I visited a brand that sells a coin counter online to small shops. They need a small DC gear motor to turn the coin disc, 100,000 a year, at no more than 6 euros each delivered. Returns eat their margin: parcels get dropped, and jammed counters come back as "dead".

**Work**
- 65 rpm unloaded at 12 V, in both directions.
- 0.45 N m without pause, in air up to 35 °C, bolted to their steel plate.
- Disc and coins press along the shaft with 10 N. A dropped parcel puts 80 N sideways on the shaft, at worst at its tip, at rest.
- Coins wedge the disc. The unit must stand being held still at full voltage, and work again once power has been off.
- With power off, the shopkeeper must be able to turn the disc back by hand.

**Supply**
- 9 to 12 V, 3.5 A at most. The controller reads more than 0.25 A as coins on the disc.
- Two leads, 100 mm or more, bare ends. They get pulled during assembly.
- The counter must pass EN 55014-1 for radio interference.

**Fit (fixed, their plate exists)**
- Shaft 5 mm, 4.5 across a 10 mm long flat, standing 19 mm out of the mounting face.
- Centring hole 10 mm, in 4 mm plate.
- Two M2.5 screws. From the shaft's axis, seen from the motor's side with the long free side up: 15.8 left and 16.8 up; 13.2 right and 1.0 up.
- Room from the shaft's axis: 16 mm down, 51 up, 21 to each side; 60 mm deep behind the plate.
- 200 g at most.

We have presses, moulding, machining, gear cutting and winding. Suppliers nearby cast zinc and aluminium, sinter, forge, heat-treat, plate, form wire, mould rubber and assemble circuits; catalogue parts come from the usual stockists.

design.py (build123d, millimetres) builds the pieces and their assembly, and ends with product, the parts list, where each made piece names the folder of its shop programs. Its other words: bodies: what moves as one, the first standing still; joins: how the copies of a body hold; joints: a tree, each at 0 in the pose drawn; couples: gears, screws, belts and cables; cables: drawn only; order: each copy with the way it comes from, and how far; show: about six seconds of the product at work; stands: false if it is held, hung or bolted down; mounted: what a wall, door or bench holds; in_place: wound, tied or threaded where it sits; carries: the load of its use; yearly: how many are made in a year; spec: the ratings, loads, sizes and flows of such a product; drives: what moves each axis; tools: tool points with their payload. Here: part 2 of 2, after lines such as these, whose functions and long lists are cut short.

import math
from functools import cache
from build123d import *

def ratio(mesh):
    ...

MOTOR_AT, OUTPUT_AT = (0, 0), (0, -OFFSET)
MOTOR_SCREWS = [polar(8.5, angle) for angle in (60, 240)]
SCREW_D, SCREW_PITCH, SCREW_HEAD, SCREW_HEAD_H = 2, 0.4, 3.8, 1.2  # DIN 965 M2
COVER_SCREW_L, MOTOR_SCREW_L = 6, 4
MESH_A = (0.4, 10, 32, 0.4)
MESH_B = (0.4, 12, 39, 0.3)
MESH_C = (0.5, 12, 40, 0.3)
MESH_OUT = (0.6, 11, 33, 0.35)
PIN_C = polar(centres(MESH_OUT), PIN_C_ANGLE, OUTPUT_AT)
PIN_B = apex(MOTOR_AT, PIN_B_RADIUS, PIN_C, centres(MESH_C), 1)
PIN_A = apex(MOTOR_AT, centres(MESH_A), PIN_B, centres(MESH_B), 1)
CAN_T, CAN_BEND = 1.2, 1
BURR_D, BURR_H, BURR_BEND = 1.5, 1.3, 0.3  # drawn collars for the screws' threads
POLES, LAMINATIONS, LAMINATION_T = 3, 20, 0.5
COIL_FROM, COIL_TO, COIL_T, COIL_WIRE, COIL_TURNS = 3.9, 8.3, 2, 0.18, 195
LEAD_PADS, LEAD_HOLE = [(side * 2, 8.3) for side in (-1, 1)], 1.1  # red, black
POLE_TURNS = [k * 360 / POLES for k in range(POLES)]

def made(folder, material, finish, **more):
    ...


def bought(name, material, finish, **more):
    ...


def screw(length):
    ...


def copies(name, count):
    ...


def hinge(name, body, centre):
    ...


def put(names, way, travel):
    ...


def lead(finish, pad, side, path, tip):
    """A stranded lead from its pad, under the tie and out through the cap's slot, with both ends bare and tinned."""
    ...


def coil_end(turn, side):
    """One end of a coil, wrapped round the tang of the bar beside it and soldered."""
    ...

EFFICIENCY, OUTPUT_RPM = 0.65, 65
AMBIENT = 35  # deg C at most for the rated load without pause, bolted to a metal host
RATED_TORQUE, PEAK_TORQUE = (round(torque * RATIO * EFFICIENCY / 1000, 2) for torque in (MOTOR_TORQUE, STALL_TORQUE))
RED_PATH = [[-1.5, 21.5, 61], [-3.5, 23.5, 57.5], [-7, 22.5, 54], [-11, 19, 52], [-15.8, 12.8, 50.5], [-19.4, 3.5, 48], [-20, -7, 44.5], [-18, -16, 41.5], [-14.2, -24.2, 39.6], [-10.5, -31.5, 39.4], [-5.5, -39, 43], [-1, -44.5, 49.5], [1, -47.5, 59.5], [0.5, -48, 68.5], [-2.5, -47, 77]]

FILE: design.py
BLACK_PATH = [[0.8, 22, 60.8], [-0.8, 24.5, 56], [-5, 24, 51.5], [-10.3, 20.8, 49], [-16.4, 14, 47.3], [-20.6, 5, 44.5], [-22, -6, 41.3], [-20.5, -16.6, 40.5], [-16.4, -26, 40.6], [-10.7, -33, 41.8], [-2.3, -37.7, 43.7], [6.5, -40, 48], [19.3, -41, 55.5], [29, -43, 60.6], [38.7, -45, 66.2]]
RED_TIP, BLACK_TIP = [-3.6, -46.4, 79.8], [41.2, -45.6, 67.7]
UP, DOWN = [0, 0, 1], [0, 0, -1]
GEAR_STEEL, TOUGH_STEEL = "case-hardening steel 16MnCr5", "alloy steel 42CrMo4"
LOW_CARBON_BAR, LOW_CARBON_STRIP = "cold-heading steel C10C", "steel DC01"
CORE_STEEL = "electrical steel M400-50A"  # sold with an insulating coat on both faces
CORE = copies("Lamination", LAMINATIONS)
BARS, COILS = copies("Commutator bar", POLES), copies("Rotor coil", POLES)

product = {
    "name": "12 V 65 rpm DC gear motor with a flat spur gearbox",
    "yearly": 100000,
    "pieces": {
        "Housing": made("housing", "zinc", "#a4a7b0 zinc"),
        "Cover": made("cover", "steel DC01", "zinc steel"),
        "Front bush": made("front_bush", "phosphor bronze", "bronze"),
        "Output shaft": made("output_shaft", "steel C45", "steel"),
        "Output wheel": made("output_wheel", LOW_CARBON_BAR, "steel"),
        "Pinion C": made("pinion_c", GEAR_STEEL, "steel"),
        "Wheel C": made("wheel_c", LOW_CARBON_STRIP, "steel"),
        "Pinion B": made("pinion_b", GEAR_STEEL, "steel"),
        "Wheel B": made("wheel_b", TOUGH_STEEL, "steel"),
        "Pinion A": made("pinion_a", GEAR_STEEL, "steel"),
        "Wheel A": made("wheel_a", "brass C260", "brass"),
        "Motor pinion": made("motor_pinion", "free-cutting steel 11SMnPb30", "steel"),
        "Gear pin": made("gear_pin", "bearing steel 100Cr6", "steel"),
        "Motor can": made("motor_can", "steel DC01", "#8e9198 zinc steel", set=True, threads=[{"male": False, "d": SCREW_D, "pitch": SCREW_PITCH, "from": [*at, 0], "to": [*at, CAN_T + BURR_H]} for at in MOTOR_SCREWS]),
        "Magnet clip": made("magnet_clip", "spring steel", "steel", flexible=True),
        "Rotor shaft": made("rotor_shaft", "stainless steel 420", "steel"),
        "Lamination": made("lamination", CORE_STEEL, "steel"),
        "Core insulator": made("core_insulator", "PA6", "#3f8f5a plastic"),
        "Commutator hub": made("commutator_hub", "PBT-GF30", "black plastic"),
        "Commutator bar": made("commutator_bar", "copper", "copper"),
        "Commutator ring": made("commutator_ring", "PA6", "black plastic"),
        "Brush holder": made("brush_holder", "PA6-GF30", "#e6e0cc plastic"),
        "End plate": made("end_plate", "galvanised steel DX51D", "zinc steel"),
        "Terminal": made("terminal", "brass C260", "brass"),
        "Brush arm": made("brush_arm", "phosphor bronze", "bronze", flexible=True),
        "Suppression board": made("board", "FR4", "green"),
        "Cap": made("cap", "PP", "#f1efee plastic"),
        "Cover screw": screw(COVER_SCREW_L),
        "Motor screw": screw(MOTOR_SCREW_L),
        "Small gear pin": bought("hardened dowel pin ISO 8734 2.5x10", "hardened steel", "steel"),
        "Rear bush": bought("oiled sintered bronze bush ISO 2795 4x8x3", "sintered bronze", "bronze"),
        "Motor bush": bought("oiled sintered bronze bush 2x5x4, bore E7", "sintered bronze", "bronze"),
        "Front shim": bought("shim washer DIN 988 6x12x0.2", "steel", "steel"),
        "Rear shim": bought("shim washer DIN 988 4x8x0.2", "steel", "steel"),
        "Thrust washer": bought("nylon thrust washer 2.1x4.5x0.5", "PA6", "white plastic"),
        "Stator magnet": bought("ferrite arc magnet Y30, R15.25 x 3.3 x 16, notched", "ferrite", "#34343a plastic", grams=7.8),  # one north and one south pole inward
        "Rotor coil": bought(f"enamelled copper wire {COIL_WIRE} mm, {COIL_TURNS} turns, 5.5 ohm", "copper", "copper", grams=1.8),
        "Varistor": bought("ring varistor 10x7x0.9, 18 V, three electrodes", "ceramic", "#4a4038 plastic", grams=0.2),
        "Brush": bought("copper-graphite brush 2x2.5x3", "copper-graphite", "#5a4034 copper", grams=0.06),
        "Cable tie": bought("nylon cable tie 2.5 x 100, cut short", "PA6", "white plastic", grams=0.1),
    },
    "bodies": {
        "case": ["Housing-1"],
        "output": ["Output shaft-1", "Output wheel-1"],
        "gear C": ["Pinion C-1", "Wheel C-1"],
        "gear B": ["Pinion B-1", "Wheel B-1"],
        "gear A": ["Pinion A-1", "Wheel A-1"],
        "rotor": ["Rotor shaft-1", "Motor pinion-1", *CORE, *copies("Core insulator", 2), *COILS, "Commutator hub-1", *BARS, "Commutator ring-1", "Varistor-1"],
    },
    "joins": [
        *[[name, "Housing-1", "press"] for name in ("Gear pin-1", "Gear pin-2", "Small gear pin-1", "Rear bush-1")],
        ["Front bush-1", "Cover-1", "press"],
        ["Output wheel-1", "Output shaft-1", "press"],
        *[[f"Wheel {stage}-1", f"Pinion {stage}-1", "press"] for stage in "ABC"],
        *[[name, "Rotor shaft-1", "press"] for name in ("Motor pinion-1", *CORE, *copies("Core insulator", 2))],
        ["Commutator hub-1", "Rotor shaft-1", "glue"],
        *[[coil, "Core insulator-2", "tie"] for coil in COILS],  # wound over core and both insulators, then varnished
        *[[bar, "Commutator hub-1", "glue"] for bar in BARS],  # between its ribs; the bars are skimmed and the rotor balanced after fitting
        *[["Varistor-1", bar, "solder"] for bar in BARS],
        ["Commutator ring-1", "Commutator hub-1", "glue"],  # pushed over the bars, and bonded on its seat so that it can't creep up to the brushes
        ["Motor bush-1", "Motor can-1", "press"],
        ["Motor bush-2", "End plate-1", "press"],
        *[[magnet, "Motor can-1", "glue"] for magnet in copies("Stator magnet", 2)],
        ["Brush holder-1", "End plate-1", "press"],
        ["Motor can-1", "End plate-1", "stake"],
        *[[f"Terminal-{k}", "Brush holder-1", "press"] for k in (1, 2)],  # then locked between its shoulder and the board
        *[[f"Brush arm-{k}", f"Terminal-{k}", "weld"] for k in (1, 2)],  # two resistance spot welds, which stay fast while the board is soldered on the tag
        *[[f"Brush-{k}", f"Brush arm-{k}", "press"] for k in (1, 2)],
        *[["Suppression board-1", f"Terminal-{k}", "solder"] for k in (1, 2)],
        ["Cable tie-1", "Suppression board-1", "tie"],
        ["Cap-1", "Motor can-1", "snap"],
    ],
    "joints": [hinge("output", "output", OUTPUT_AT), hinge("gear C", "gear C", PIN_C), hinge("gear B", "gear B", PIN_B), hinge("gear A", "gear A", PIN_A), hinge("rotor", "rotor", MOTOR_AT)],
    "couples": [
        {"follows": "gear C", "drive": "output", "ratio": -ratio(MESH_OUT), "between": ["Pinion C-1", "Output wheel-1"]},
        {"follows": "gear B", "drive": "gear C", "ratio": -ratio(MESH_C), "between": ["Pinion B-1", "Wheel C-1"]},
        {"follows": "gear A", "drive": "gear B", "ratio": -ratio(MESH_B), "between": ["Pinion A-1", "Wheel B-1"]},
        {"follows": "rotor", "drive": "gear A", "ratio": -ratio(MESH_A), "between": ["Motor pinion-1", "Wheel A-1"]},
    ],
    # There is no clutch, so the host must not run it into a rigid stop at speed.
    "drives": [{"joint": "output", "by": ["Stator magnet-1", "Rotor coil-1"], "rated": RATED_TORQUE, "peak": PEAK_TORQUE, "speed": 6 * OUTPUT_RPM, "brake": False}],
    "tools": [{"on": "Output shaft-1", "at": [*OUTPUT_AT, 0], "payload_kg": 1}],  # 10 N along the shaft
    # One rail: 9 to 12 V DC from the host machine, 0.2 A unloaded, 0.61 A at rated load, 3 A at the start.
    # Red lead, J1, choke L1, resettable fuse F1, J3, tag, brush arm, brush, commutator, three coils in delta,
    # and back by the other brush, arm and tag, J4, choke L2, J2 and the black lead.
    # F1 holds 1 A, and the rated current up to 72 C under the cap; it is sure to trip at 1.8 A, less than a stall draws at 9 V.
    # It lies on the tag's copper under the cap, so it trips sooner as the motor warms.
    # There is no brake, encoder or stop button: the host switches, reverses and shorts the two leads.
    "cables": [
        *lead("#d80f2a plastic", LEAD_PADS[0], -1, RED_PATH, RED_TIP),
        *lead("#1c1b20 plastic", LEAD_PADS[1], 1, BLACK_PATH, BLACK_TIP),
        *[coil_end(turn, side) for turn in POLE_TURNS for side in (-1, 1)],
    ],
    "order": [
        {"group": "rotor", "steps": [
            {"put": ["Rotor shaft-1"]},
            {"group": "core", "steps": [{"put": CORE[:1]}, *[put(name, UP, 2) for name in CORE[1:]]]},  # stacked in the blanking die
            put("@core", UP, 30),
            put("Core insulator-1", DOWN, 20),
            put("Core insulator-2", UP, 20),
            {"group": "commutator", "steps": [
                {"put": ["Commutator hub-1"]},
                put(BARS, UP, 8),
                put("Commutator ring-1", UP, 8),
                put("Varistor-1", UP, 8),
            ]},
            put("@commutator", UP, 15),
            {"put": COILS, "in_place": "wound"},
            put("Thrust washer-1", DOWN, 12),
            put("Thrust washer-2", UP, 8),
        ]},
        *[{"group": f"brush gear {k}", "steps": [
            {"put": [f"Terminal-{k}"]},
            put(f"Brush arm-{k}", [way, 0, 0], 5),
            put(f"Brush-{k}", [0, -way, 0], 3),
        ]} for k, way in ((1, 1), (2, -1))],
        {"group": "end cap", "steps": [
            {"put": ["End plate-1"]},
            put("Motor bush-2", DOWN, 6),
            put("Brush holder-1", DOWN, 8),
            put("@brush gear 1", DOWN, 20),
            put("@brush gear 2", DOWN, 20),
        ]},
        {"group": "motor", "steps": [
            {"put": ["Motor can-1"]},
            put("Motor bush-1", UP, 35),
            put(copies("Stator magnet", 2), UP, 30),
            put(copies("Magnet clip", 2), UP, 30),
            put("@rotor", UP, 40),
            put("@end cap", UP, 16),  # on the closing tool's two pins
            put("Motor pinion-1", DOWN, 6),
        ]},
        *[{"group": f"gear {stage}", "steps": [{"put": [f"Pinion {stage}-1"]}, put(f"Wheel {stage}-1", way, 6)]} for stage, way in (("A", DOWN), ("B", DOWN), ("C", UP))],
        {"group": "output", "steps": [{"put": ["Output shaft-1"]}, put("Output wheel-1", UP, 14)]},
        {"group": "cover", "steps": [{"put": ["Cover-1"]}, put("Front bush-1", UP, 8)]},
        {"group": "board", "steps": [{"put": ["Suppression board-1"]}, {"put": ["Cable tie-1"], "in_place": "tied"}]},  # with its leads soldered in
        {"put": ["Housing-1"]},
        put("Rear bush-1", DOWN, 12),
        put(["Gear pin-1", "Gear pin-2", "Small gear pin-1"], DOWN, 12),
        put("@motor", UP, 14),
        put(copies("Motor screw", 2), DOWN, 12),
        put("Rear shim-1", DOWN, 10),
        put("@gear C", DOWN, 10),
        put("@output", DOWN, 15),
        put("@gear B", DOWN, 10),
        put("@gear A", DOWN, 10),
        put("Front shim-1", DOWN, 23),
        put("@cover", DOWN, 23),
        put(copies("Cover screw", 3), DOWN, 10),
        put("@board", UP, 6),
        put("Cap-1", UP, 25),
    ],
    "show": [{"move": {"output": 18 * OUTPUT_RPM}, "seconds": 3, "steady": True}, {"move": {"output": 0}, "seconds": 3, "steady": True}],
    "carries": [{"on": ["Output shaft-1"], "newtons": 80, "way": [1, 0, 0]}, {"on": ["Output shaft-1"], "newtons": 10}],
    "stands": False,
    "mounted": ["Housing-1"],
    "spec": {
        "grams": 170,
        "size": [38, 61, None],
        "volts": 12,
        "watts": 5,
        "ambient": AMBIENT,
        "mates": [["Housing-1", "M2.5"]],
        "loads": [{"joint": "output", "newton_metres": PEAK_TORQUE}],
    },
}
